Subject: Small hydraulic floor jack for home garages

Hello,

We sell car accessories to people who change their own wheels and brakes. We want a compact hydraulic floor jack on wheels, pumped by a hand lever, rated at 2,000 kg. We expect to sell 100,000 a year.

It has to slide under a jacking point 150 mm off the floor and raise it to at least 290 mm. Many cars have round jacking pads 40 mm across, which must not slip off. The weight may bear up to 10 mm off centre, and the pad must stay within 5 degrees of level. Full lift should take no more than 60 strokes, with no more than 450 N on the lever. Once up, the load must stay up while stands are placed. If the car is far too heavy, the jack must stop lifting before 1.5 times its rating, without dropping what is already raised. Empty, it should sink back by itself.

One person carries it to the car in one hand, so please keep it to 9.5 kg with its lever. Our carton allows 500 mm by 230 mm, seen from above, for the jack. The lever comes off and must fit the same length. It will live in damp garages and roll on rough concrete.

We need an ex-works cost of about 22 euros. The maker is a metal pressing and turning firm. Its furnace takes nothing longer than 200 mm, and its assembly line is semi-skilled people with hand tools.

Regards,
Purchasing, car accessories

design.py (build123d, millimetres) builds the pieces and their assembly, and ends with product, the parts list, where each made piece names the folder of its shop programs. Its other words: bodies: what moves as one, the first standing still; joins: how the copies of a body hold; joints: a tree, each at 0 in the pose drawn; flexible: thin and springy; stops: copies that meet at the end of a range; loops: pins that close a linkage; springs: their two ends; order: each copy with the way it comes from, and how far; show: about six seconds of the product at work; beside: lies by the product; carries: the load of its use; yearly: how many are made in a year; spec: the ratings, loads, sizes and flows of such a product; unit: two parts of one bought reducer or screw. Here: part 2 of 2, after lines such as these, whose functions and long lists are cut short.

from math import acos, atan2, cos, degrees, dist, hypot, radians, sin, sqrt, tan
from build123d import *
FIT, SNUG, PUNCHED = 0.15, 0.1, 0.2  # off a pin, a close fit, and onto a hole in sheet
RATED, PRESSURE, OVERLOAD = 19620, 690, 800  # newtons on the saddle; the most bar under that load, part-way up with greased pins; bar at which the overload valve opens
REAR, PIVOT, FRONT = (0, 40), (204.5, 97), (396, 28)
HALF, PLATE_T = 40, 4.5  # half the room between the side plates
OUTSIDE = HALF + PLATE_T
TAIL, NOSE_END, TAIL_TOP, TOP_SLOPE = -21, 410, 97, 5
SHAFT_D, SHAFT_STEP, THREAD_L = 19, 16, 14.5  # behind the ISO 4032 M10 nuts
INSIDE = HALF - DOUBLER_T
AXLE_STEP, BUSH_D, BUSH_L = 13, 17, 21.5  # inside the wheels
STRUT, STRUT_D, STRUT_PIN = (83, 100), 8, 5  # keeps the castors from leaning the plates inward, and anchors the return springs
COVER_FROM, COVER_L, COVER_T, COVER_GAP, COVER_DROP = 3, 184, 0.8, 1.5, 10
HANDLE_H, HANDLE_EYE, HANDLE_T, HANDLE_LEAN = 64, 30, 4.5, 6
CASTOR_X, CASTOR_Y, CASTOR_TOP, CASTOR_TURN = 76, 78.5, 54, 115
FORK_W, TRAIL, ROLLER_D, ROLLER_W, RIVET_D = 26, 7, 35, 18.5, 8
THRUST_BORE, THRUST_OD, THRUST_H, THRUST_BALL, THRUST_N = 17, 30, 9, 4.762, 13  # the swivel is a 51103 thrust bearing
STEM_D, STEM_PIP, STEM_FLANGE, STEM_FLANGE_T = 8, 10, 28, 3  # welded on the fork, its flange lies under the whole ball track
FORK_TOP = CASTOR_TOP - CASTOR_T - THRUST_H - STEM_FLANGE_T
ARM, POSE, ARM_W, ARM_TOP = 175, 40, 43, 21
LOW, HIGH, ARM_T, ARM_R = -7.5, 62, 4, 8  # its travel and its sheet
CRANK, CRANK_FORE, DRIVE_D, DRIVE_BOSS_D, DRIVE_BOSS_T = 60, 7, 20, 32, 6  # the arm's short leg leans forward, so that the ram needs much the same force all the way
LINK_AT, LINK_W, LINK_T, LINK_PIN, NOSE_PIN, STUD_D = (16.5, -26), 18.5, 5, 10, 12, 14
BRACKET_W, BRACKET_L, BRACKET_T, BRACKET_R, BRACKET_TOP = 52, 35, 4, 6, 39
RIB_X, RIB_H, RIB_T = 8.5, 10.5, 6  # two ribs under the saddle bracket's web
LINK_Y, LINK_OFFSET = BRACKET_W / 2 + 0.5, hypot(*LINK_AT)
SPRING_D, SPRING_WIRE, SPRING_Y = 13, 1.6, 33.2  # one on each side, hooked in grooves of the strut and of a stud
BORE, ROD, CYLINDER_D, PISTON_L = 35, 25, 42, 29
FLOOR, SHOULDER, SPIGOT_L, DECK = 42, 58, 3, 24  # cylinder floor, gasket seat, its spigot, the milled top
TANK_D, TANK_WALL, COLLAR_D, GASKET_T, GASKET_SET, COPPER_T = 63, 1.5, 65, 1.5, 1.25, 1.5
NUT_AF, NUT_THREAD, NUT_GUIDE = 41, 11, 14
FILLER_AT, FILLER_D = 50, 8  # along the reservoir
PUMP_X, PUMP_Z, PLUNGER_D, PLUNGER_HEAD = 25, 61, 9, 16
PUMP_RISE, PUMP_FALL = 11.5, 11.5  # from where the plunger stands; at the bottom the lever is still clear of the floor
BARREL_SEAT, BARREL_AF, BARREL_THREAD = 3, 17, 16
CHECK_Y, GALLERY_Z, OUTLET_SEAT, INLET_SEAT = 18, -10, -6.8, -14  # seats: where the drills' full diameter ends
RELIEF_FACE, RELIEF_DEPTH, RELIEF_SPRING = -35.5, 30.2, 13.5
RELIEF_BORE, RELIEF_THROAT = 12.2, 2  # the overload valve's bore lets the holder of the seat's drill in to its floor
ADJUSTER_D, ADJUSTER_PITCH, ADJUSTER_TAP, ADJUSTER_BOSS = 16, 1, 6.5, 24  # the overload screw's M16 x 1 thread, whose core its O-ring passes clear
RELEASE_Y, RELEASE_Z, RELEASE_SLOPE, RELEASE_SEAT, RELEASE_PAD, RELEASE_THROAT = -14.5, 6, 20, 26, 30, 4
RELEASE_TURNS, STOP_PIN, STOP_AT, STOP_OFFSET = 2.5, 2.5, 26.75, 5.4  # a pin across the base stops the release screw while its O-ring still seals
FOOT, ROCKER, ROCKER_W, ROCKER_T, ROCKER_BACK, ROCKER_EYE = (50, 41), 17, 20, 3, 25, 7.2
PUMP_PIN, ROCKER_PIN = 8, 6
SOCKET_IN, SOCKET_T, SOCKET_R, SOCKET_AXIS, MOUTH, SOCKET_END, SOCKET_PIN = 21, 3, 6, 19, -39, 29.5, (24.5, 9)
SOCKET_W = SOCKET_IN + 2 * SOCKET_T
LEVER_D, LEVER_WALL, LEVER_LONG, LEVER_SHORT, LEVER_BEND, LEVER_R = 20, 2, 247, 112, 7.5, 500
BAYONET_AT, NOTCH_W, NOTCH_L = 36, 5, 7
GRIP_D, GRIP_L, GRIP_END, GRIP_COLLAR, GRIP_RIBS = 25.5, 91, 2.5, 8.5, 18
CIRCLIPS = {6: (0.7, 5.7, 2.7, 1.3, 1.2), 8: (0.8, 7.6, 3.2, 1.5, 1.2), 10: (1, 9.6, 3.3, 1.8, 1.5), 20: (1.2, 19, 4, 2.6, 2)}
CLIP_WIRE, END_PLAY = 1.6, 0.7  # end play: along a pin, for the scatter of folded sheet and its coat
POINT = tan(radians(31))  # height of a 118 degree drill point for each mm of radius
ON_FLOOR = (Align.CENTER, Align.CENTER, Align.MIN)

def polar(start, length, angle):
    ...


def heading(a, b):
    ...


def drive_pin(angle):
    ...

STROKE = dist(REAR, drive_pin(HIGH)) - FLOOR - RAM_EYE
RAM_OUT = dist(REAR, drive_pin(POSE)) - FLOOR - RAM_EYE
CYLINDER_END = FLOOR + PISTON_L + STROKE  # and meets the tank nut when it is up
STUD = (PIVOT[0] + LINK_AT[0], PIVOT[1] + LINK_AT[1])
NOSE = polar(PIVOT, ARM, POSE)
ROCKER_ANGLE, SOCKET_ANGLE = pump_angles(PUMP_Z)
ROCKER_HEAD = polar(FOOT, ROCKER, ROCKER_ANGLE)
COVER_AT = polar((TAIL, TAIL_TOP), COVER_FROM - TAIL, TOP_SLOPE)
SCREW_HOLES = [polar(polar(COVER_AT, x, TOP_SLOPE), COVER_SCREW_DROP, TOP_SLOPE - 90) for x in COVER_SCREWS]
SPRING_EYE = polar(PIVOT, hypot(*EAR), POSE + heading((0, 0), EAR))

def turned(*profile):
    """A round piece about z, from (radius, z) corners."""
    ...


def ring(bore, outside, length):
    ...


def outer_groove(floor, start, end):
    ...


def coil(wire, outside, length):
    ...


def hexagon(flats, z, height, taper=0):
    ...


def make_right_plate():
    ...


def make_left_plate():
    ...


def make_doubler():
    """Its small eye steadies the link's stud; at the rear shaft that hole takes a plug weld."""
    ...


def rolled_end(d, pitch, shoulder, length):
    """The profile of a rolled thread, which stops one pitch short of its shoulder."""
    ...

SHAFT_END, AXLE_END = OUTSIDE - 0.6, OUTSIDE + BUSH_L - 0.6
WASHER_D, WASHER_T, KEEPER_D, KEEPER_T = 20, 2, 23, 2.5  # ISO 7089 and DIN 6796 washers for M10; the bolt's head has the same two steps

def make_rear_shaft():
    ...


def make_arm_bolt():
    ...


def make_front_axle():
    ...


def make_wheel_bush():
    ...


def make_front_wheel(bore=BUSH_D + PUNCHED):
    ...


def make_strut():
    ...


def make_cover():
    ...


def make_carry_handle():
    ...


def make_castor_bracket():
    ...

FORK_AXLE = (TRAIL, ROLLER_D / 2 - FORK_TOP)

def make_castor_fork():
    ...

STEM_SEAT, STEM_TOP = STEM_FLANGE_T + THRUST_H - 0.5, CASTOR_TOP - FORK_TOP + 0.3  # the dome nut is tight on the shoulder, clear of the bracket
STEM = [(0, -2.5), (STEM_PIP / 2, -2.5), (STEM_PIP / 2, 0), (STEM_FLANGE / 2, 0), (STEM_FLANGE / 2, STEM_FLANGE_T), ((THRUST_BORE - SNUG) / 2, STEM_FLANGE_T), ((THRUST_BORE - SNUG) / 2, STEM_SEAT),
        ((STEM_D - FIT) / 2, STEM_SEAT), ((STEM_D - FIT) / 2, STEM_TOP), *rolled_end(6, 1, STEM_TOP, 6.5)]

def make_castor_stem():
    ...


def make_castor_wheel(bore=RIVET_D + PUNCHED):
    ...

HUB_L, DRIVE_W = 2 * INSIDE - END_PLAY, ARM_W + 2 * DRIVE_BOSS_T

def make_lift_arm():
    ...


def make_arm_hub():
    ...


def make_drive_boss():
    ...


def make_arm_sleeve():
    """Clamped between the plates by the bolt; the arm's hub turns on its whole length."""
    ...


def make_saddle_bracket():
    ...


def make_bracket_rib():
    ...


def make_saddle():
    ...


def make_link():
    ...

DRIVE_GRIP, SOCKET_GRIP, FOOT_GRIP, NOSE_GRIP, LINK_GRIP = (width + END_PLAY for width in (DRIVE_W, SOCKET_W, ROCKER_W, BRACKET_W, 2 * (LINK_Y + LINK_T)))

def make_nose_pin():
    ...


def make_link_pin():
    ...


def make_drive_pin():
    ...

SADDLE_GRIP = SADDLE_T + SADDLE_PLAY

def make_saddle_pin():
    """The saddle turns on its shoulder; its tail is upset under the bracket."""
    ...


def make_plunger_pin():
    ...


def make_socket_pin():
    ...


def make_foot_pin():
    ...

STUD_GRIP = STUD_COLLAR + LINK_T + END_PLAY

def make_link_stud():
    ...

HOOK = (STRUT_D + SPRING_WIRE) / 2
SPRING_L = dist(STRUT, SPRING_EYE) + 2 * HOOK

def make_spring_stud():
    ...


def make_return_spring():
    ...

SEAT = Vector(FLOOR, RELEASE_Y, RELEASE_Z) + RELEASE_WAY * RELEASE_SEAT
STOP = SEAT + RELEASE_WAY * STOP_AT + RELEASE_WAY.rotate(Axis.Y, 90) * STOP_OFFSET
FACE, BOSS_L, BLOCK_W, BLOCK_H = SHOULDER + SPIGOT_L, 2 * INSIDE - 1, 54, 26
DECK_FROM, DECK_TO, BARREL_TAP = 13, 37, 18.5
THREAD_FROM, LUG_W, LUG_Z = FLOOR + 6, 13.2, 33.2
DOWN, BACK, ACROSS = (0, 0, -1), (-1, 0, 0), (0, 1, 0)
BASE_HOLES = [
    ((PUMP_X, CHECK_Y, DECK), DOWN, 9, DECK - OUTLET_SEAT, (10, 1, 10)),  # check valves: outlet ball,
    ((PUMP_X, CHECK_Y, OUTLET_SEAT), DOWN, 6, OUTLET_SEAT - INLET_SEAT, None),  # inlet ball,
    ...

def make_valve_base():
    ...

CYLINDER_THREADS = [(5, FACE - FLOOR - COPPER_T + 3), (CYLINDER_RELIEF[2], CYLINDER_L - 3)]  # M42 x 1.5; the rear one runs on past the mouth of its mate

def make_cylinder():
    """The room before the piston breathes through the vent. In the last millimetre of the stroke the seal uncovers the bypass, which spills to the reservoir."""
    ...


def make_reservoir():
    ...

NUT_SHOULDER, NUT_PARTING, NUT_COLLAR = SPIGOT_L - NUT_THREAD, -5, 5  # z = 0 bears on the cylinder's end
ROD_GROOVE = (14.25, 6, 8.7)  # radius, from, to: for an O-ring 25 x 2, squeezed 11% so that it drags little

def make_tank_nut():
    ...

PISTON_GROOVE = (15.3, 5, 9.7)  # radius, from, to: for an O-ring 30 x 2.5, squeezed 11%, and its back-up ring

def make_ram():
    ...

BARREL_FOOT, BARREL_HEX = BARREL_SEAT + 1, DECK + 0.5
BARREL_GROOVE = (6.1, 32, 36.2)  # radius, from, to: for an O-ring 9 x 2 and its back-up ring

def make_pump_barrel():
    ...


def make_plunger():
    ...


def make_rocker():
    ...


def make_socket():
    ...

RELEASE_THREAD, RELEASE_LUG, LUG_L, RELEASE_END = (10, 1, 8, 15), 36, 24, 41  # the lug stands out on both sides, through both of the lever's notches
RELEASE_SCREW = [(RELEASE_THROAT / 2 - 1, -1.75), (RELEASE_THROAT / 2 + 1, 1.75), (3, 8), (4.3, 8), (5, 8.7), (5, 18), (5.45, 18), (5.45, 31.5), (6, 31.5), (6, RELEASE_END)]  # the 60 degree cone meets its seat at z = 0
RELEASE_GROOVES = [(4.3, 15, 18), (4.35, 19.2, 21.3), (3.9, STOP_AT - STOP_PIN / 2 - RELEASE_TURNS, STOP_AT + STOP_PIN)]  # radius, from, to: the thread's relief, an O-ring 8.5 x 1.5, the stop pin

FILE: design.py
def make_release_screw():
    with BuildPart() as screw:
        add(turned((0, RELEASE_SCREW[0][1]), *RELEASE_SCREW, (0, RELEASE_END)))
        for groove in RELEASE_GROOVES:
            add(outer_groove(*groove), mode=Mode.SUBTRACT)
        with Locations(Plane.XZ), Locations((0, RELEASE_LUG)):
            Hole(2)
    return screw.part


FOLLOWER_R, RELIEF_LAND = RELIEF_BORE / 2 - 0.75, (RELIEF_BORE - SNUG) / 2

FOLLOWER = [(0, 0.31), (1.5, -0.56), (FOLLOWER_R - 0.35, -0.56), (FOLLOWER_R, -0.2), (FOLLOWER_R, 2), (2.8, 2), (2.8, 6.5), (2.3, 7), (0, 7)]  # its dimple centres it on the ball
RELIEF_THREAD, RELIEF_KEY = (ADJUSTER_D, ADJUSTER_PITCH, 9, 14), (5, 4)  # diameter, pitch, from, to; socket for a 5 mm ISO 2936 key
RELIEF_COIL, CHECK_COIL = (2, 10), (0.5, 6)  # wire, outside
RELIEF_GROOVE = [(RELIEF_LAND, 1.2), (5, 1.2), (5, 3.3), (RELIEF_LAND, 3.3)]  # for an O-ring 9.5 x 1.5, which passes through the thread's core
RELIEF_SCREW = [(0, 0), (RELIEF_LAND - 0.45, 0), (RELIEF_LAND, 0.45), *RELIEF_GROOVE, (RELIEF_LAND, 9), (ADJUSTER_D / 2, 9), (ADJUSTER_D / 2, 13.3), (ADJUSTER_D / 2 - 0.7, 14), (0, 14)]


PLUG_THREAD, PLUG_TOP, PLUG_KEY = (10, 1, 1, 8), -7, (6, 4.5)  # class 10.9, as it shuts in the load's pressure; the socket for a 6 mm ISO 2936 key ends above its neck
PLUG = [(0, PLUG_TOP), (6.5, PLUG_TOP), (7, PLUG_TOP + 0.5), (7, 0), *rolled_end(*PLUG_THREAD[:2], 0, PLUG_THREAD[-1])]


def make_valve_plug():
    with BuildPart() as plug:
        add(turned(*PLUG))
        add(hexagon(PLUG_KEY[0], PLUG_TOP, PLUG_KEY[1]), mode=Mode.SUBTRACT)
    return plug.part


def make_overload_follower():
    return turned(*FOLLOWER)


def make_overload_screw():
    with BuildPart() as screw:
        add(turned(*RELIEF_SCREW))
        add(hexagon(RELIEF_KEY[0], RELIEF_THREAD[-1], -RELIEF_KEY[1]), mode=Mode.SUBTRACT)
    return screw.part


def make_overload_spring():
    return coil(*RELIEF_COIL, RELIEF_SPRING)


def ball_centre(ball, throat, bore):
    """How far a seated ball's centre lies beyond the end of the bore that leads to its seat."""
    return (bore - throat) / 2 * POINT - sqrt(ball**2 - throat**2) / 2


OUTLET_Z, INLET_Z = OUTLET_SEAT - ball_centre(8, 6, 9), INLET_SEAT - ball_centre(5, 3.5, 6)
RELIEF_Y = RELIEF_FACE + RELIEF_DEPTH + ball_centre(4, RELIEF_THROAT, RELIEF_BORE)
CHECK_SPRING_Z = OUTLET_Z + sqrt(4**2 - 2.5**2)
CHECK_SPRING_L = DECK - 7 - CHECK_SPRING_Z


def make_outlet_spring():
    return coil(*CHECK_COIL, CHECK_SPRING_L)


# ---- Lever

LEVER_TIP = Pos(LEVER_LONG, LEVER_R) * Rot(0, 0, LEVER_BEND) * Pos(LEVER_SHORT, -LEVER_R)


def make_lever():
    with BuildPart() as lever:
        with BuildLine() as path:
            Line((0, 0), (LEVER_LONG, 0))
            bend = JernArc((LEVER_LONG, 0), (1, 0), LEVER_R, LEVER_BEND)
            Line(bend @ 1, LEVER_TIP.position)
        with BuildSketch(Plane.YZ):
            Circle(LEVER_D / 2)
            Circle(LEVER_D / 2 - LEVER_WALL, mode=Mode.SUBTRACT)
        sweep(path=path.line)
        with Locations(LEVER_TIP * Pos(-BAYONET_AT, 0)):
            Hole(1.5)
        with BuildSketch(LEVER_TIP):  # two notches that take the release screw's lug
            SlotOverall(2 * NOTCH_L, NOTCH_W)
        extrude(amount=LEVER_D, both=True, mode=Mode.SUBTRACT)
    return lever.part


def make_grip():
    r, bore = GRIP_D / 2, (LEVER_D - 0.4) / 2
    with BuildPart() as grip:
        add(turned((0, 0), (r, 0, 3), (r, GRIP_L - GRIP_COLLAR), (r - 0.8, GRIP_L - GRIP_COLLAR), (r - 0.9, GRIP_L), (bore, GRIP_L), (bore, GRIP_END), (0, GRIP_END)))
        with BuildSketch():
            with PolarLocations(r + 0.4, GRIP_RIBS):
                Circle(1.1)
        extrude(amount=GRIP_L - GRIP_COLLAR, mode=Mode.SUBTRACT)
        with Locations([(0, 0, k * GRIP_L / 4) for k in (1, 2, 3)]):  # rings that bite on the tube
            add(turned((bore + 1, -2), (bore, -2), (bore - 0.3, 0), (bore, 2), (bore + 1, 2)))
    return grip.part


# ---- Bought parts

def make_nut():
    with BuildPart() as nut:
        add(hexagon(16, 0, 8.4))
        add(turned((5, 0), (8, 0), (9.7, 1), (9.7, 7.4), (8, 8.4), (5, 8.4)), mode=Mode.INTERSECT)
    return nut.part


def make_dome_nut():
    with BuildPart() as nut:
        add(hexagon(10, 0, 4.8))
        add(turned((0, 0), (4.75, 0), (4.75, 12, 4.7), (0, 12)))
        Cylinder(3, 7.2, align=ON_FLOOR, mode=Mode.SUBTRACT)
    return nut.part


def make_cover_screw():
    with BuildPart() as screw:
        add(turned((0, -5), (1.5, -5), (1.5, 0), (2.8, 0), (2.8, 2.4, 1.3), (0, 2.4)))
        with Locations((0, 0, 2.4)), PolarLocations(0, 2, angular_range=180):
            Box(3, 0.7, 2.6, mode=Mode.SUBTRACT)
    return screw.part


def make_rivet():
    return turned((0, -FORK_W - 4.8), (7, -FORK_W - 4.8, 4.7), (7, -FORK_W), (RIVET_D / 2, -FORK_W), (RIVET_D / 2, 0), (7, 0), (7, 4.8, 4.7), (0, 4.8))


def make_circlip(shaft):
    t, groove, lug, back, hole = CIRCLIPS[shaft]
    with BuildPart() as clip:
        with BuildSketch():
            with Locations((0, 0.2 * back)):
                Circle(groove / 2 + 0.8 * back)
            Rectangle(5.5 * hole, groove + lug, align=(Align.CENTER, Align.MAX))
            Circle(groove / 2 + lug, mode=Mode.INTERSECT)
            Circle(groove / 2, mode=Mode.SUBTRACT)
            Rectangle(1.5 * hole, groove + lug, align=(Align.CENTER, Align.MAX), mode=Mode.SUBTRACT)
            with Locations([(x, -sqrt((groove / 2 + lug / 2) ** 2 - x**2)) for x in (-1.75 * hole, 1.75 * hole)]):
                Circle(hole / 2, mode=Mode.SUBTRACT)
        extrude(amount=t)
    return clip.part


def make_wire_clip(pin):
    """The straight leg lies on x in the pin's cross hole; the other leg leaves the loop and grips the pin."""
    grip, loop = (pin + CLIP_WIRE) / 2, 3
    with BuildPart() as clip:
        with BuildLine() as wire:
            Line((grip + 6, 0), (-grip - 4, 0))
            eye = JernArc((-grip - 4, 0), (-1, 0), loop, -150)
            meet = polar((0, 0), grip, 120)
            leg = Spline(eye @ 1, meet, tangents=(eye % 1, polar((0, 0), 1, 30)))
            wrap = JernArc(meet, leg % 1, grip, -85)
            JernArc(wrap @ 1, wrap % 1, 3, 100)
        with BuildSketch(Plane.YZ.offset(grip + 6)):
            Circle(CLIP_WIRE / 2)
        sweep(path=wire.line)
    return clip.part


def thrust_helper(bore, outside):
    with BuildPart() as washer:
        Cylinder(outside / 2, (THRUST_H - 0.55 * THRUST_BALL) / 2, align=(Align.CENTER, Align.CENTER, Align.MIN))
        Cylinder(bore / 2, THRUST_H, mode=Mode.SUBTRACT)
        fillet(washer.edges().filter_by(GeomType.CIRCLE).group_by(Axis.Z)[0], 0.3)
        with Locations((0, 0, THRUST_H / 2 + 0.02 * THRUST_BALL - 0.02)):
            Torus((THRUST_BORE + THRUST_OD) / 4, 0.52 * THRUST_BALL, mode=Mode.SUBTRACT)  # the groove that the balls run in
    return washer.part


def make_thrust_housing_washer():
    return thrust_helper(THRUST_BORE + 1, THRUST_OD)


def make_thrust_balls():
    with BuildPart() as balls:
        Cylinder((THRUST_BORE + THRUST_OD) / 4 + 0.58 * THRUST_BALL, 0.35 * THRUST_BALL)  # the cage
        Cylinder((THRUST_BORE + THRUST_OD) / 4 - 0.58 * THRUST_BALL, THRUST_H, mode=Mode.SUBTRACT)
        with PolarLocations((THRUST_BORE + THRUST_OD) / 4, THRUST_N):
            Sphere(THRUST_BALL / 2)
    return Pos(0, 0, THRUST_H / 2) * balls.part


def make_thrust_shaft_washer():
    return Location((0, 0, THRUST_H), (180, 0, 0)) * thrust_helper(THRUST_BORE, THRUST_OD - 0.2)


def split_ring(bore, outside, length):
    """A spring washer, spring pin or back-up ring as it sits when fitted; free, a spring pin is 0.3 to 0.6 over its hole."""
    with BuildPart() as piece:
        add(ring(bore, outside, length))
        Box(0.4, outside, length, align=(Align.CENTER, Align.MAX, Align.MIN), mode=Mode.SUBTRACT)
    return piece.part


def make_filler_plug():
    r = FILLER_D / 2 + 0.5
    return turned((0, -6), (r - 1, -6), (r + 0.6, -2.3), (r, -2.3), (r, 0), (6, 0), (6, 2.5, 1.5), (0, 2.5))


def make_o_ring(bore, cord):
    with BuildPart() as seal:
        Torus((bore + cord) / 2, cord / 2)
    return seal.part


def make_ball(d):
    with BuildPart() as ball:
        Sphere(d / 2)
    return ball.part


# ---- Places

def at(place, angle=0, y=0):
    """A place in the side view, with its x axis raised by angle."""
    return Pos(place[0], y, place[1]) * Rot(0, -angle, 0)


def across(way):
    """Turns a piece's z toward +y (1) or -y (-1)."""
    return Rot(-90 * way, 0, 0)


FORWARD, OVER = Rot(0, 90, 0), Rot(180, 0, 0)
SIDES = (-1, 1)
UNIT, ARM_AT, HEAD = at(REAR, heading(REAR, drive_pin(POSE))), at(PIVOT, POSE), at(NOSE)
RAM_AT = UNIT * Pos(FLOOR + RAM_OUT, 0, 0) * FORWARD
NUT_AT = UNIT * Pos(CYLINDER_END, 0, 0) * FORWARD
PUMP, CHECK = UNIT * Pos(PUMP_X, 0, 0), UNIT * Pos(PUMP_X, CHECK_Y, 0)
RELIEF = UNIT * Pos(PUMP_X, RELIEF_Y, GALLERY_Z) * across(-1)
RELEASE = UNIT * Pos(SEAT) * Rot(0, RELEASE_SLOPE - 90, 0)
SOCKET_AT = UNIT * at((PUMP_X, PUMP_Z), SOCKET_ANGLE)
CASTORS = [Pos(CASTOR_X, s * CASTOR_Y, FORK_TOP) * Rot(0, 0, -s * CASTOR_TURN) for s in SIDES]
BEARINGS = [c * Pos(0, 0, STEM_FLANGE_T + THRUST_H) * OVER for c in CASTORS]
SPRINGS = [at(STRUT, heading(STRUT, SPRING_EYE), s * SPRING_Y) * Pos(-HOOK, 0, 0) * FORWARD for s in SIDES]
LEVER_AT = Pos(-5, -135, 13.3) * Rot(0, 0, -1) * Rot(0, 0.44, 0)
NUTS = [at(place, turn, s * y) * across(s) for s in SIDES for place, turn, y in ((REAR, 30, OUTSIDE), (FRONT, 15, OUTSIDE + BUSH_L))] + [at(PIVOT, 0, -OUTSIDE) * across(-1)]
DRIVE_AT = at(drive_pin(POSE), 0, DRIVE_W / 2) * across(-1)
NOSE_PIN_AT = at(NOSE, 230, BRACKET_W / 2) * across(-1)

LINK_PIN_AT = HEAD * at(LINK_AT, 300, LINK_Y + LINK_T) * across(-1)
SADDLE_PIN_AT = HEAD * Pos(0, 0, BRACKET_TOP + SADDLE_GRIP) * OVER
PLUNGER_PIN_AT, SOCKET_PIN_AT = (SOCKET_AT * at(p, 0, -SOCKET_W / 2) * across(1) for p in ((0, 0), SOCKET_PIN))
FOOT_PIN_AT = UNIT * at(FOOT, 90, -ROCKER_W / 2) * across(1)
DOUBLERS = [(REAR, -8), (PIVOT, heading(PIVOT, STUD))]
STUDS = [at(STUD, 0, s * INSIDE) * across(-s) for s in SIDES]

if __name__ == "__main__":
    doubler, nut, washer, wheel, bush, link, stud = make_doubler(), make_nut(), ring(10.5, WASHER_D, WASHER_T), make_front_wheel(), make_wheel_bush(), make_link(), make_link_stud()

    castor_bracket, fork, stem, roller, screw = make_castor_bracket(), make_castor_fork(), make_castor_stem(), make_castor_wheel(), make_cover_screw()
    gasket, copper, clip_10, clip_6 = ring(60, COLLAR_D, GASKET_T), ring(10.2, 14, 1), make_circlip(10), make_circlip(6)
    assembly = Compound(children=[
        Pos(0, -HALF, 0) * across(-1) * make_right_plate(),  # Right plate-1
        Pos(0, HALF, 0) * across(-1) * make_left_plate(),  # Left plate-1
        *[at(p, slope, s * INSIDE) * across(s) * doubler for s in SIDES for p, slope in DOUBLERS],  # Doubler
        at(REAR) * across(1) * make_rear_shaft(),  # Rear shaft-1
        at(PIVOT) * across(-1) * make_arm_bolt(),  # Arm bolt-1
        at(FRONT) * across(1) * make_front_axle(),  # Front axle-1
        *[at(FRONT, 0, s * OUTSIDE) * across(s) * bush for s in SIDES],  # Wheel bush
        *[at(FRONT, 0, s * (OUTSIDE + BUSH_L / 2)) * across(s) * wheel for s in SIDES],  # Front wheel
        *[p * washer for p in NUTS],  # Washer
        *[p * Pos(0, 0, WASHER_T) * split_ring(10.2, 18.1, 2.2) for p in NUTS[:-1]],  # Spring washer
        NUTS[-1] * Pos(0, 0, WASHER_T) * ring(10.5, KEEPER_D, KEEPER_T),  # Conical washer-1
        *[p * Pos(0, 0, WASHER_T + t) * nut for p, t in zip(NUTS, [2.2] * 4 + [KEEPER_T])],  # Nut
        at(STRUT) * across(1) * make_strut(),  # Strut-1
        at(COVER_AT, TOP_SLOPE) * make_cover(),  # Cover-1
        *[at(p, 0, s * (OUTSIDE + COVER_T)) * across(s) * screw for s in SIDES for p in SCREW_HOLES],  # Cover screw
        at(PIVOT, HANDLE_LEAN) * make_carry_handle(),  # Carry handle-1
        *[Pos(CASTOR_X, s * CASTOR_Y, CASTOR_TOP) * Rot(0, 0, 90 + 90 * s) * castor_bracket for s in SIDES],  # Castor bracket
        *[c * fork for c in CASTORS],  # Castor fork
        *[c * stem for c in CASTORS],  # Castor stem
        *[c * at(FORK_AXLE) * across(1) * roller for c in CASTORS],  # Castor wheel
        *[c * at(FORK_AXLE, 0, FORK_W / 2) * across(1) * make_rivet() for c in CASTORS],  # Castor rivet
        *[b * make_thrust_housing_washer() for b in BEARINGS],  # Bearing housing washer
        *[b * make_thrust_balls() for b in BEARINGS],  # Bearing balls
        *[b * make_thrust_shaft_washer() for b in BEARINGS],  # Bearing shaft washer
        *[c * Pos(0, 0, STEM_TOP) * make_dome_nut() for c in CASTORS],  # Dome nut
        ARM_AT * make_lift_arm(),  # Lift arm-1
        at(PIVOT) * across(1) * make_arm_sleeve(),  # Arm sleeve-1
        at(PIVOT, 0, -HUB_L / 2) * across(1) * make_arm_hub(),  # Arm hub-1
        *[at(drive_pin(POSE), 0, s * ARM_W / 2) * across(s) * make_drive_boss() for s in SIDES],  # Drive boss
        *[at(SPRING_EYE, 0, s * ARM_W / 2) * across(s) * make_spring_stud() for s in SIDES],  # Spring stud
        DRIVE_AT * make_drive_pin(),  # Drive pin-1
        DRIVE_AT * Pos(0, 0, DRIVE_GRIP) * make_circlip(DRIVE_D),  # Circlip 20-1
        HEAD * make_saddle_bracket(),  # Saddle bracket-1
        *[HEAD * Pos(x, 0, BRACKET_TOP - BRACKET_T) * FORWARD * Rot(0, 0, 90) * make_bracket_rib() for x in (-RIB_X - RIB_T, RIB_X)],  # Bracket rib
        HEAD * Pos(0, 0, BRACKET_TOP) * Rot(0, 0, -20) * make_saddle(),  # Saddle-1
        SADDLE_PIN_AT * make_saddle_pin(),  # Saddle pin-1
        NOSE_PIN_AT * make_nose_pin(),  # Nose pin-1
        NOSE_PIN_AT * Pos(0, 0, NOSE_GRIP + CLIP_WIRE / 2) * OVER * make_wire_clip(NOSE_PIN),  # Wire clip 12-1
        LINK_PIN_AT * make_link_pin(),  # Link pin-1
        LINK_PIN_AT * Pos(0, 0, LINK_GRIP + CLIP_WIRE / 2) * OVER * make_wire_clip(LINK_PIN),  # Wire clip 10-1
        *[at(STUD, POSE, s * LINK_Y) * across(s) * link for s in SIDES],  # Link
        *[p * stud for p in STUDS],  # Link stud
        *[p * Pos(0, 0, STUD_GRIP) * clip_10 for p in STUDS],  # Circlip 10
        *[p * make_return_spring() for p in SPRINGS],  # Return spring
        UNIT * make_valve_base(),  # Valve base-1
        UNIT * Pos(FLOOR, 0, 0) * FORWARD * ring(35.3, 40, COPPER_T),  # Cylinder ring-1
        UNIT * Pos(FLOOR + COPPER_T, 0, 0) * FORWARD * make_cylinder(),  # Cylinder-1
        UNIT * Pos(SHOULDER + GASKET_SET, 0, 0) * FORWARD * make_reservoir(),  # Reservoir-1
        *[p * gasket for p in (UNIT * Pos(SHOULDER, 0, 0) * FORWARD, NUT_AT * Pos(0, 0, NUT_SHOULDER - GASKET_T))],  # Gasket
        UNIT * Pos(SHOULDER + GASKET_SET + FILLER_AT, 0, TANK_D / 2) * make_filler_plug(),  # Filler plug-1
        NUT_AT * make_tank_nut(),  # Tank nut-1
        NUT_AT * Pos(0, 0, sum(ROD_GROOVE[1:]) / 2) * make_o_ring(ROD, 2),  # Rod seal-1
        RAM_AT * make_ram(),  # Ram-1
        RAM_AT * Pos(0, 0, PISTON_GROOVE[1] + 1.7) * make_o_ring(30, 2.5),  # Piston seal-1
        RAM_AT * Pos(0, 0, PISTON_GROOVE[2] - 1.4) * split_ring(2 * PISTON_GROOVE[0], BORE, 1.4),  # Piston back-up ring-1
        *[p * copper for p in (PUMP * Pos(0, 0, BARREL_SEAT), CHECK * Pos(0, 0, DECK))],  # Copper ring
        PUMP * make_pump_barrel(),  # Pump barrel-1
        PUMP * Pos(0, 0, BARREL_GROOVE[1] + 1.4) * make_o_ring(PLUNGER_D, 2),  # Pump seal-1
        PUMP * Pos(0, 0, BARREL_GROOVE[2] - 1.4) * split_ring(PLUNGER_D, 2 * BARREL_GROOVE[0], 1.4),  # Pump back-up ring-1
        PUMP * Pos(0, 0, PUMP_Z) * make_plunger(),  # Plunger-1
        SOCKET_AT * make_socket(),  # Socket-1
        UNIT * at(FOOT, ROCKER_ANGLE) * OVER * make_rocker(),  # Rocker-1
        PLUNGER_PIN_AT * make_plunger_pin(),  # Plunger pin-1
        PLUNGER_PIN_AT * Pos(0, 0, SOCKET_GRIP) * make_circlip(PUMP_PIN),  # Circlip 8-1
        SOCKET_PIN_AT * make_socket_pin(),  # Socket pin-1
        FOOT_PIN_AT * make_foot_pin(),  # Foot pin-1
        *[p * clip_6 for p in (SOCKET_PIN_AT * Pos(0, 0, SOCKET_GRIP), FOOT_PIN_AT * Pos(0, 0, FOOT_GRIP))],  # Circlip 6
        CHECK * Pos(0, 0, INLET_Z) * make_ball(5),  # Inlet ball-1
        CHECK * Pos(0, 0, OUTLET_Z) * make_ball(8),  # Outlet ball-1
        CHECK * Pos(0, 0, CHECK_SPRING_Z) * make_outlet_spring(),  # Outlet spring-1
        CHECK * Pos(0, 0, DECK + 1) * OVER * make_valve_plug(),  # Valve plug-1
        RELIEF * make_ball(4),  # Overload ball-1
        RELIEF * Pos(0, 0, 2) * make_overload_follower(),  # Overload follower-1
        RELIEF * Pos(0, 0, 4) * make_overload_spring(),  # Overload spring-1
        RELIEF * Pos(0, 0, 4 + RELIEF_SPRING) * make_overload_screw(),  # Overload screw-1
        RELEASE * make_release_screw(),  # Release screw-1
        RELEASE * Pos(0, -LUG_L / 2, RELEASE_LUG) * across(1) * split_ring(2.4, 4, LUG_L),  # Release lug-1
        UNIT * Pos(STOP) * Pos(0, -8, 0) * across(1) * split_ring(1.5, STOP_PIN, 16),  # Stop pin-1
        RELIEF * Pos(0, 0, 6.2 + RELIEF_SPRING) * make_o_ring(9.5, 1.5),  # Overload seal-1
        RELEASE * Pos(0, 0, sum(RELEASE_GROOVES[1][1:]) / 2) * make_o_ring(8.5, 1.5),  # Valve seal-1
        LEVER_AT * make_lever(),  # Lever-1
        LEVER_AT * Pos(-GRIP_END, 0, 0) * FORWARD * make_grip(),  # Grip-1
        LEVER_AT * LEVER_TIP * Pos(-BAYONET_AT, 0, -LEVER_D / 2) * split_ring(1.8, 3, 22),  # Lever pin-1
    ])


def made(name, material, finish, thread=None, **more):
    return {name: {"folder": name.lower().replace(" ", "_"), "material": material, "finish": finish, **({"threads": thread} if thread else {}), **more}}


def bought(name, sold_as, material="steel", finish="zinc steel", **more):
    return {name: {"bought": sold_as, "material": material, "finish": finish, **more}}


def thread(male, d, pitch, start, end):
    return {"male": male, "d": d, "pitch": pitch, **{k: [0, 0, p] if isinstance(p, (int, float)) else list(p) for k, p in (("from", start), ("to", end))}}


def shaft_threads(end):
    return [thread(True, 10, 1.5, s * (end + 1.5), s * (end + THREAD_L)) for s in SIDES]


def point(place, *offset):
    return list((place * Pos(*offset or (0, 0, 0))).position)


def way(place, sign=1):
    return list(place.z_axis.direction * sign)


def hinge(name, on, place, axis=ACROSS, **more):
    return {"name": name, "type": "hinge", "on": on, "moves": name, "at": point(place), "axis": list(axis), **more}


def slide(name, place, travel, holds_by):
    return {"name": name, "type": "slide", "on": "unit", "moves": name, "at": point(place), "axis": way(place), "range": travel, "holds_by": holds_by}


def put(names, side=None, travel=40):
    return {"put": names.split(", "), **({"from": list(side), "travel": travel} if side else {})}


def group(name, *steps):
    return {"group": name, "steps": list(steps)}


def castor_group(n):
    return group(f"castor {n}", put(f"Castor fork-{n}"), put(f"Castor stem-{n}", UP), put(f"Castor wheel-{n}", DOWN),
                 put(f"Castor rivet-{n}", way(CASTORS[n - 1] * across(1))),
                 put(f"Bearing housing washer-{n}, Bearing balls-{n}, Bearing shaft washer-{n}", UP))


def side_group(n, plate, out):
    inward = (0, -out[1], 0)
    return group(f"side {n}", put(plate), put(f"Castor bracket-{n}", out), put(f"Doubler-{2 * n - 1}, Doubler-{2 * n}", inward),
                 *[put(f"{name}-{n}", inward) for name in ("Link stud", "Link", "Circlip 10")], put(f"@castor {n}", DOWN), put(f"Dome nut-{n}", UP))


UP, NEAR, FAR = (0, 0, 1), (0, -1, 0), ACROSS
AHEAD, ASTERN, PUMP_UP = way(NUT_AT), way(NUT_AT, -1), way(PUMP)
RED, BLACK, ZINC = "#dd3a1a paint", "black paint", "zinc steel"
S355, S700, ALLOY, BOLT, SOFT = "structural steel S355", "structural steel S700MC", "alloy steel 42CrMo4", "bolt steel 23MnB4", "cold-heading steel C10C"
INLET_LIFT = OUTLET_Z - INLET_Z - (8 + 5) / 2
IN_TANK, IN_PUMP, IN_CYLINDER = point(UNIT, FACE + 20, 0, -25), point(PUMP, 0, 0, BARREL_FOOT + 4), point(UNIT, FLOOR + 5, 0, 0)

product = {
    "name": "Hydraulic trolley jack, 2 tonnes",
    "yearly": 100000,
    "pieces": {
        **made("Right plate", S700, RED), **made("Left plate", S700, RED), **made("Castor bracket", S355, RED),
        **made("Doubler", S355, RED), **made("Rear shaft", BOLT, ZINC, shaft_threads(SHAFT_END)), **made("Arm bolt", BOLT, ZINC, shaft_threads(SHAFT_END)[1:]),
        **made("Front axle", BOLT, ZINC, shaft_threads(AXLE_END)),
        **made("Wheel bush", S355, ZINC), **made("Front wheel", "cast iron", BLACK), **made("Strut", SOFT, ZINC),
        **made("Cover", "steel DC01", BLACK), **made("Carry handle", "PP-GF30", "#f0e060 plastic"),
        **made("Castor fork", S355, ZINC), **made("Castor stem", SOFT, ZINC, [thread(True, 6, 1, STEM_TOP + 1, STEM[-1][1])]), **made("Castor wheel", "cast iron", BLACK),
        **made("Lift arm", S700, RED), **made("Arm hub", S355, RED), **made("Drive boss", S355, RED), **made("Arm sleeve", ALLOY, "blackened steel"), **made("Drive pin", ALLOY, "blackened steel"),
        **made("Saddle bracket", S355, BLACK), **made("Bracket rib", S355, BLACK), **made("Saddle", S355, BLACK), **made("Saddle pin", SOFT, ZINC, set=True),
        **made("Nose pin", BOLT, ZINC), **made("Link pin", BOLT, "blackened steel"), **made("Link", S355, BLACK), **made("Link stud", SOFT, RED),
        **made("Spring stud", SOFT, RED), **made("Return spring", "spring steel", "blackened steel"),
        **made("Valve base", "ductile iron", RED, [thread(False, CYLINDER_D, 1.5, (THREAD_FROM, 0, 0), (FACE, 0, 0)), thread(False, BARREL_THREAD, 1.5, (PUMP_X, 0, DECK), (PUMP_X, 0, DECK - BARREL_TAP)),
                                                   *[thread(False, *t[:2], mouth, Vector(mouth) + Vector(along) * t[2]) for mouth, along, _, _, t in BASE_HOLES if isinstance(t, tuple)]]),
        **made("Cylinder", ALLOY, "steel", [thread(True, CYLINDER_D, 1.5, *span) for span in CYLINDER_THREADS]),
        **made("Reservoir", "mild steel S235", RED), **made("Tank nut", "steel C45", RED, [thread(False, CYLINDER_D, 1.5, -NUT_THREAD, -3)]),
        **made("Ram", ALLOY, "chrome"),
        **made("Pump barrel", ALLOY, "blackened steel", [thread(True, BARREL_THREAD, 1.5, BARREL_FOOT + 2, BARREL_HEX - 3)]),
        **made("Plunger", BOLT, "chrome"), **made("Socket", S355, RED), **made("Rocker", S355, RED),
        **made("Plunger pin", BOLT, "blackened steel"), **made("Socket pin", BOLT, "blackened steel"), **made("Foot pin", BOLT, "blackened steel"),
        **made("Outlet spring", "spring steel", "steel"), **made("Overload spring", "spring steel", "steel"), **made("Overload follower", BOLT, "steel"),
        **made("Overload screw", BOLT, ZINC, [thread(True, *RELIEF_THREAD)]), **made("Release screw", ALLOY, ZINC, [thread(True, *RELEASE_THREAD)]),
        **made("Valve plug", BOLT, ZINC, [thread(True, *PLUG_THREAD)]), **made("Lever", S355, RED), **made("Grip", "TPE", "#26272b plastic"),

        **bought("Washer", "ISO7089 M10"), **bought("Nut", "ISO4032 M10"), **bought("Spring washer", "spring lock washer M10, DIN 127 B, 10.2 x 18.1 x 2.2", "spring steel", ZINC), **bought("Dome nut", "DIN1587 M6"),
        **bought("Conical washer", "conical spring washer M10, DIN 6796, 10.5 x 23 x 2.5", "spring steel", ZINC),
        **bought("Cover screw", "ISO7045 M3x5", "steel", "blackened steel"), **bought("Castor rivet", f"RIVET {RIVET_D}x{FORK_W}"),
        **{f"Bearing {part}": {"bought": "thrust ball bearing 51103, 17 x 30 x 9", "material": "bearing steel 100Cr6", "finish": "ground steel", "grams": grams}
           for part, grams in (("housing washer", 9.6), ("balls", 6.5), ("shaft washer", 9.9))},

        **{f"Circlip {d}": {"bought": f"shaft circlip DIN 471 {d} x {t}, groove {groove} x {t + 0.1:.1f}", "material": "spring steel", "finish": "blackened spring steel", "flexible": True} for d, (t, groove, *_) in CIRCLIPS.items()},
        **{f"Wire clip {d}": {"bought": f"R-clip {CLIP_WIRE} mm, short, for {d} mm pin, zinc-plated", "material": "spring steel", "finish": ZINC, "flexible": True} for d in (LINK_PIN, NOSE_PIN)},
        **bought("Release lug", "slotted spring pin ISO 8752 4 x 24, heavy duty, 11.24 kN", "spring steel", "oiled spring steel", flexible=True),
        **bought("Stop pin", "slotted spring pin ISO 8752 2.5 x 16, heavy duty, 4.38 kN", "spring steel", "oiled spring steel", flexible=True),
        **bought("Lever pin", "slotted spring pin ISO 8752 3 x 22, heavy duty, 6.32 kN", "spring steel", "oiled spring steel", flexible=True),
        **bought("Cylinder ring", "flat sealing ring 35 x 40 x 1.5, copper", "copper, annealed", "copper"),
        **bought("Copper ring", "flat sealing ring DIN 7603 10 x 14 x 1, copper, for M10", "copper, annealed", "copper"),
        **bought("Gasket", "flat gasket 60 x 65 x 1.5, NBR", "rubber NBR", "black rubber"), **bought("Filler plug", "oil filler plug for an 8 mm hole, NBR", "rubber NBR", "black rubber"),
        **bought("Rod seal", "ORING 25x2", "rubber NBR", "black rubber"), **bought("Piston seal", "ORING 30x2.5", "rubber NBR", "black rubber"),
        **bought("Pump seal", "ORING 9x2", "rubber NBR", "black rubber"), **bought("Valve seal", "ORING 8.5x1.5", "rubber NBR", "black rubber"),
        **bought("Overload seal", "ORING 9.5x1.5", "rubber NBR", "black rubber"),
        **bought("Piston back-up ring", "split back-up ring 30.6 x 35 x 1.4, PTFE", "PTFE", "white plastic", flexible=True),
        **bought("Pump back-up ring", "split back-up ring 9 x 12.2 x 1.4, PTFE", "PTFE", "white plastic", flexible=True),
        **{f"{valve} ball": {"bought": f"BALL {d}", "finish": "ground steel"} for valve, d in (("Inlet", 5), ("Outlet", 8), ("Overload", 4))},
    },
    "bodies": {  # pins and bushes that float in their holes are put with a body that they bear in
        "frame": ["Right plate-1", "Left plate-1"],
        "lift": ["Lift arm-1", "Arm hub-1", "Drive boss-1", "Drive boss-2", "Spring stud-1", "Spring stud-2"], "drive pin": ["Drive pin-1", "Circlip 20-1"],
        "head": ["Saddle bracket-1", "Bracket rib-1", "Bracket rib-2", "Saddle pin-1", "Link pin-1", "Wire clip 10-1"], "nose pin": ["Nose pin-1", "Wire clip 12-1"],
        "saddle": ["Saddle-1"], "link 1": ["Link-1"], "link 2": ["Link-2"], "carry": ["Carry handle-1"],
        "unit": ["Valve base-1", "Cylinder ring-1", "Cylinder-1", "Reservoir-1", "Gasket-1", "Gasket-2", "Filler plug-1", "Tank nut-1", "Rod seal-1", "Copper ring-1", "Copper ring-2", "Pump barrel-1", "Pump seal-1",
                 "Pump back-up ring-1", "Foot pin-1", "Circlip 6-2", "Outlet spring-1", "Valve plug-1", "Overload spring-1", "Overload screw-1", "Overload seal-1", "Stop pin-1"],
        "ram": ["Ram-1", "Piston seal-1", "Piston back-up ring-1"], "pump": ["Plunger-1"], "rocker": ["Rocker-1"],
        "socket": ["Socket-1", "Plunger pin-1", "Circlip 8-1", "Socket pin-1", "Circlip 6-1"],
        "release": ["Release screw-1", "Release lug-1", "Valve seal-1"],
        "inlet": ["Inlet ball-1"], "outlet": ["Outlet ball-1"], "overload": ["Overload ball-1", "Overload follower-1"],
        **{f"wheel {n}": [f"Front wheel-{n}"] for n in (1, 2)}, **{f"roller {n}": [f"Castor wheel-{n}"] for n in (1, 2)},
        **{f"castor {n}": [f"{name}-{n}" for name in ("Castor fork", "Castor stem", "Castor rivet", "Bearing shaft washer", "Dome nut")] for n in (1, 2)}, **{f"balls {n}": [f"Bearing balls-{n}"] for n in (1, 2)},
    },
    "joins": [  # the welds are MIG fillets, made before the coat
        ["Castor bracket-1", "Right plate-1", "weld"], ["Castor bracket-2", "Left plate-1", "weld"], ["Link stud-1", "Right plate-1", "weld"], ["Link stud-2", "Left plate-1", "weld"],
        *[[f"Doubler-{n}", f"{'Right' if n < 3 else 'Left'} plate-1", "weld"] for n in range(1, 5)],
        ["Bracket rib-1", "Saddle bracket-1", "weld"], ["Bracket rib-2", "Saddle bracket-1", "weld"], ["Saddle pin-1", "Saddle bracket-1", "stake"],
        *[[name, "Lift arm-1", "weld"] for name in ("Arm hub-1", "Drive boss-1", "Drive boss-2", "Spring stud-1", "Spring stud-2")],
        *[join for n in (1, 2) for join in ([f"Link stud-{n}", f"Doubler-{2 * n}", "weld"], [f"Castor stem-{n}", f"Castor fork-{n}", "weld"])],
        ["Grip-1", "Lever-1", "press"], ["Lever pin-1", "Lever-1", "press"], ["Release lug-1", "Release screw-1", "press"], ["Stop pin-1", "Valve base-1", "press"], ["Filler plug-1", "Reservoir-1", "press"],
        ["Wire clip 12-1", "Nose pin-1", "clamp"], ["Wire clip 10-1", "Link pin-1", "clamp"],
    ],
    "joints": [
        hinge("lift", "frame", at(PIVOT), NEAR, range=[LOW - POSE, HIGH - POSE], after={"carry": 50}, holds_by="load"),  # this and the ram are held by oil shut in behind the outlet ball and release screw
        hinge("head", "lift", HEAD), hinge("saddle", "head", SADDLE_PIN_AT, UP), hinge("unit", "frame", UNIT), hinge("nose pin", "head", HEAD), hinge("drive pin", "lift", at(drive_pin(POSE))),
        slide("ram", RAM_AT, [-RAM_OUT, STROKE - RAM_OUT], "load"),
        slide("pump", PUMP * Pos(0, 0, PUMP_Z), [-PUMP_FALL, PUMP_RISE], ["Pump seal-1", "Plunger-1"]),  # the seal's friction holds the empty socket; with the lever in, it sinks to its stop
        hinge("socket", "pump", SOCKET_AT), hinge("rocker", "unit", UNIT * at(FOOT)),
        {"name": "release", "type": "screw", "on": "unit", "moves": "release", "at": point(RELEASE), "axis": way(RELEASE), "pitch": 1, "range": [0, 360 * RELEASE_TURNS]},  # two turns lower the load
        slide("inlet", CHECK * Pos(0, 0, INLET_Z), [0, INLET_LIFT], "load"),
        slide("outlet", CHECK * Pos(0, 0, OUTLET_Z), [0, 3], "load"), slide("overload", RELIEF, [0, 0.5], "load"),  # these two balls have no stop: they lift as far as the flow presses their springs
        hinge("carry", "frame", at(PIVOT), NEAR, range=[-27, 58], holds_by="hand", posed=True),  # loose on its eyes: let go, it falls back on the cover
        *[joint for n, s, c in zip((1, 2), SIDES, CASTORS) for joint in (
            hinge(f"link {n}", "frame", at(STUD, 0, s * (LINK_Y + LINK_T / 2))), hinge(f"wheel {n}", "frame", at(FRONT, 0, s * (OUTSIDE + BUSH_L / 2))),
            hinge(f"castor {n}", "frame", c, UP), hinge(f"balls {n}", f"castor {n}", c, UP), hinge(f"roller {n}", f"castor {n}", c * at(FORK_AXLE), way(c * across(1))))],
    ],
    "loops": [
        {"between": ["ram", "drive pin"], "at": point(at(drive_pin(POSE))), "axis": list(ACROSS)},
        {"between": ["rocker", "socket"], "at": point(UNIT * at(ROCKER_HEAD)), "axis": list(ACROSS)},
        *[{"between": [f"link {n}", "head"], "at": point(HEAD * at(LINK_AT, 0, s * (LINK_Y + LINK_T / 2))), "axis": list(ACROSS)} for n, s in zip((1, 2), SIDES)],
    ],
    "stops": [
        {"joint": "lift", "at": LOW - POSE, "between": ["Ram-1", "Valve base-1"]}, {"joint": "lift", "at": HIGH - POSE, "between": ["Ram-1", "Tank nut-1"]},
        {"joint": "pump", "at": -PUMP_FALL, "between": ["Plunger-1", "Pump barrel-1"]}, {"joint": "pump", "at": PUMP_RISE, "between": ["Socket-1", "Rocker-1"]},
        {"joint": "release", "at": 0, "between": ["Release screw-1", "Valve base-1"]}, {"joint": "release", "at": 360 * RELEASE_TURNS, "between": ["Release screw-1", "Stop pin-1"]},
        *[{"joint": name.lower(), "at": 0, "between": [f"{name} ball-1", "Valve base-1"]} for name in ("Inlet", "Outlet", "Overload")],
        {"joint": "inlet", "at": INLET_LIFT, "between": ["Inlet ball-1", "Outlet ball-1"]},
    ],
    "springs": [
        *[{"copy": f"Return spring-{n}", "from": ["frame", point(p)], "to": ["lift", point(p, 0, 0, SPRING_L)]} for n, p in enumerate(SPRINGS, 1)],
        {"copy": "Outlet spring-1", "from": ["outlet", point(CHECK, 0, 0, CHECK_SPRING_Z)], "to": ["unit", point(CHECK, 0, 0, CHECK_SPRING_Z + CHECK_SPRING_L)]},
        {"copy": "Overload spring-1", "from": ["overload", point(RELIEF, 0, 0, 4)], "to": ["unit", point(RELIEF, 0, 0, 4 + RELIEF_SPRING)]},
    ],
    "order": [  # the power unit is filled and its overload screw set on the bench, before frame and cover go round it; the oil is no piece here
        castor_group(1), castor_group(2), side_group(1, "Right plate-1", NEAR), side_group(2, "Left plate-1", FAR),
        group("piston", put("Ram-1"), put("Piston back-up ring-1", ASTERN), put("Piston seal-1", ASTERN)),
        group("tank nut", put("Tank nut-1"), put("Rod seal-1", AHEAD), put("Gasket-2", ASTERN)),
        group("barrel", put("Pump barrel-1"), put("Pump back-up ring-1", PUMP_UP), put("Pump seal-1", PUMP_UP)),
        group("adjuster", put("Overload screw-1"), put("Overload seal-1", FAR)),
        group("release screw", put("Release screw-1"), put("Release lug-1", FAR), put("Valve seal-1", way(RELEASE, -1))),
        group("arm", put("Lift arm-1"), put("Arm hub-1", NEAR, 70), put("Drive boss-1, Spring stud-1", NEAR), put("Drive boss-2, Spring stud-2", FAR), put("Arm sleeve-1", NEAR, 80)),
        group("drive", put("Valve base-1"), *[put(n, PUMP_UP, 50) for n in ("Inlet ball-1", "Outlet ball-1", "Outlet spring-1", "Copper ring-2", "Valve plug-1")],
              *[put(n, NEAR) for n in ("Overload ball-1", "Overload follower-1", "Overload spring-1", "@adjuster")], put("@release screw", way(RELEASE)), put("Stop pin-1", NEAR),
              *[put(n, AHEAD, 160) for n in ("Cylinder ring-1", "Cylinder-1", "@piston", "Gasket-1", "Reservoir-1", "@tank nut")],
              *[put(n, PUMP_UP, 50) for n in ("Copper ring-1", "@barrel", "Plunger-1", "Filler plug-1", "Rocker-1")], put("Foot pin-1", NEAR), put("Circlip 6-2", FAR),
              put("Socket-1", way(SOCKET_AT)), put("Plunger pin-1, Socket pin-1", NEAR), put("Circlip 8-1, Circlip 6-1", FAR),
              put("@arm", AHEAD, 80), put("Drive pin-1", FAR, 70), put("Circlip 20-1", NEAR)),
        group("saddle", put("Saddle bracket-1"), put("Bracket rib-1, Bracket rib-2", DOWN, 70), put("Saddle-1", UP), put("Saddle pin-1", UP)),
        group("lever", put("Lever-1"), put("Lever pin-1", UP), put("Grip-1", way(LEVER_AT * FORWARD, -1), 100)),
        put("@side 2"), put("Rear shaft-1, Front axle-1", NEAR), put("@drive", NEAR, 120), put("Strut-1", NEAR), put("@side 1", NEAR, 60),
        put("Carry handle-1", way(at(PIVOT, 18)), 60), put("Arm bolt-1", FAR, 115),  # the handle comes down aslant, behind the flanges
        *[put(f"{name}-{n}", side) for n, side in ((1, NEAR), (2, FAR)) for name in ("Wheel bush", "Front wheel")],
        *[step for name in ("Washer", "Spring washer", "Nut") for step in (put(f"{name}-1, {name}-2", NEAR), put(f"{name}-3, {name}-4", FAR))],
        *[put(name, NEAR) for name in ("Washer-5", "Conical washer-1", "Nut-5")],
        put("@saddle", way(ARM_AT * FORWARD), 70), put("Nose pin-1, Link pin-1", FAR, 70),
        put("Wire clip 12-1", way(NOSE_PIN_AT * FORWARD, -1)), put("Wire clip 10-1", way(LINK_PIN_AT * FORWARD, -1)),
        put("Return spring-1, Return spring-2", UP), put("Cover-1", way(at(COVER_AT, TOP_SLOPE)), 60),
        put("Cover screw-1, Cover screw-2", NEAR), put("Cover screw-3, Cover screw-4", FAR), put("@lever", NEAR),
    ],
    "show": [
        {"move": {"release": 720}, "seconds": 0.4}, {"move": {"lift": LOW - POSE + 0.5}, "seconds": 1.2}, {"move": {"release": 0, "carry": 50}, "seconds": 0.4},
        *[step for k in range(1, 5) for step in ({"move": {"pump": PUMP_RISE}, "seconds": 0.35}, {"move": {"pump": -PUMP_FALL, "lift": LOW - POSE + k * (HIGH - LOW - 1) / 4}, "seconds": 0.55})],
        {"move": {"release": 720, "pump": 0}, "seconds": 0.3}, {"move": {"lift": 0}, "seconds": 0.7}, {"move": {"release": 0, "carry": 0}, "seconds": 0.3},
    ],
    "carries": [{"on": ["Saddle-1"], "newtons": RATED}],
    "beside": ["Lever-1", "Grip-1", "Lever pin-1"],
    "spec": {
        "size": [445, None, None], "grams": 9900,
        "loads": [{"on": "Saddle-1", "newtons": RATED, "way": list(DOWN)}, {"in": "Cylinder-1", "bar": PRESSURE}, {"in": "Pump barrel-1", "bar": OVERLOAD}],
        "work": [{"drive": "ram", "by": "fluid", "out": "lift", "travel": HIGH - LOW}],  # the rated load takes 56 to 60 kN of the ram all the way
        "flows": [{"of": "oil", "bar": bar, "in": start, "out": end, "open": {valve: opening}, "shut": {valve: 0}} for bar, start, end, valve, opening in (
            (1, IN_TANK, IN_PUMP, "inlet", INLET_LIFT), (PRESSURE, IN_PUMP, IN_CYLINDER, "outlet", 3), (PRESSURE, IN_CYLINDER, IN_TANK, "release", 720))],
    },
}
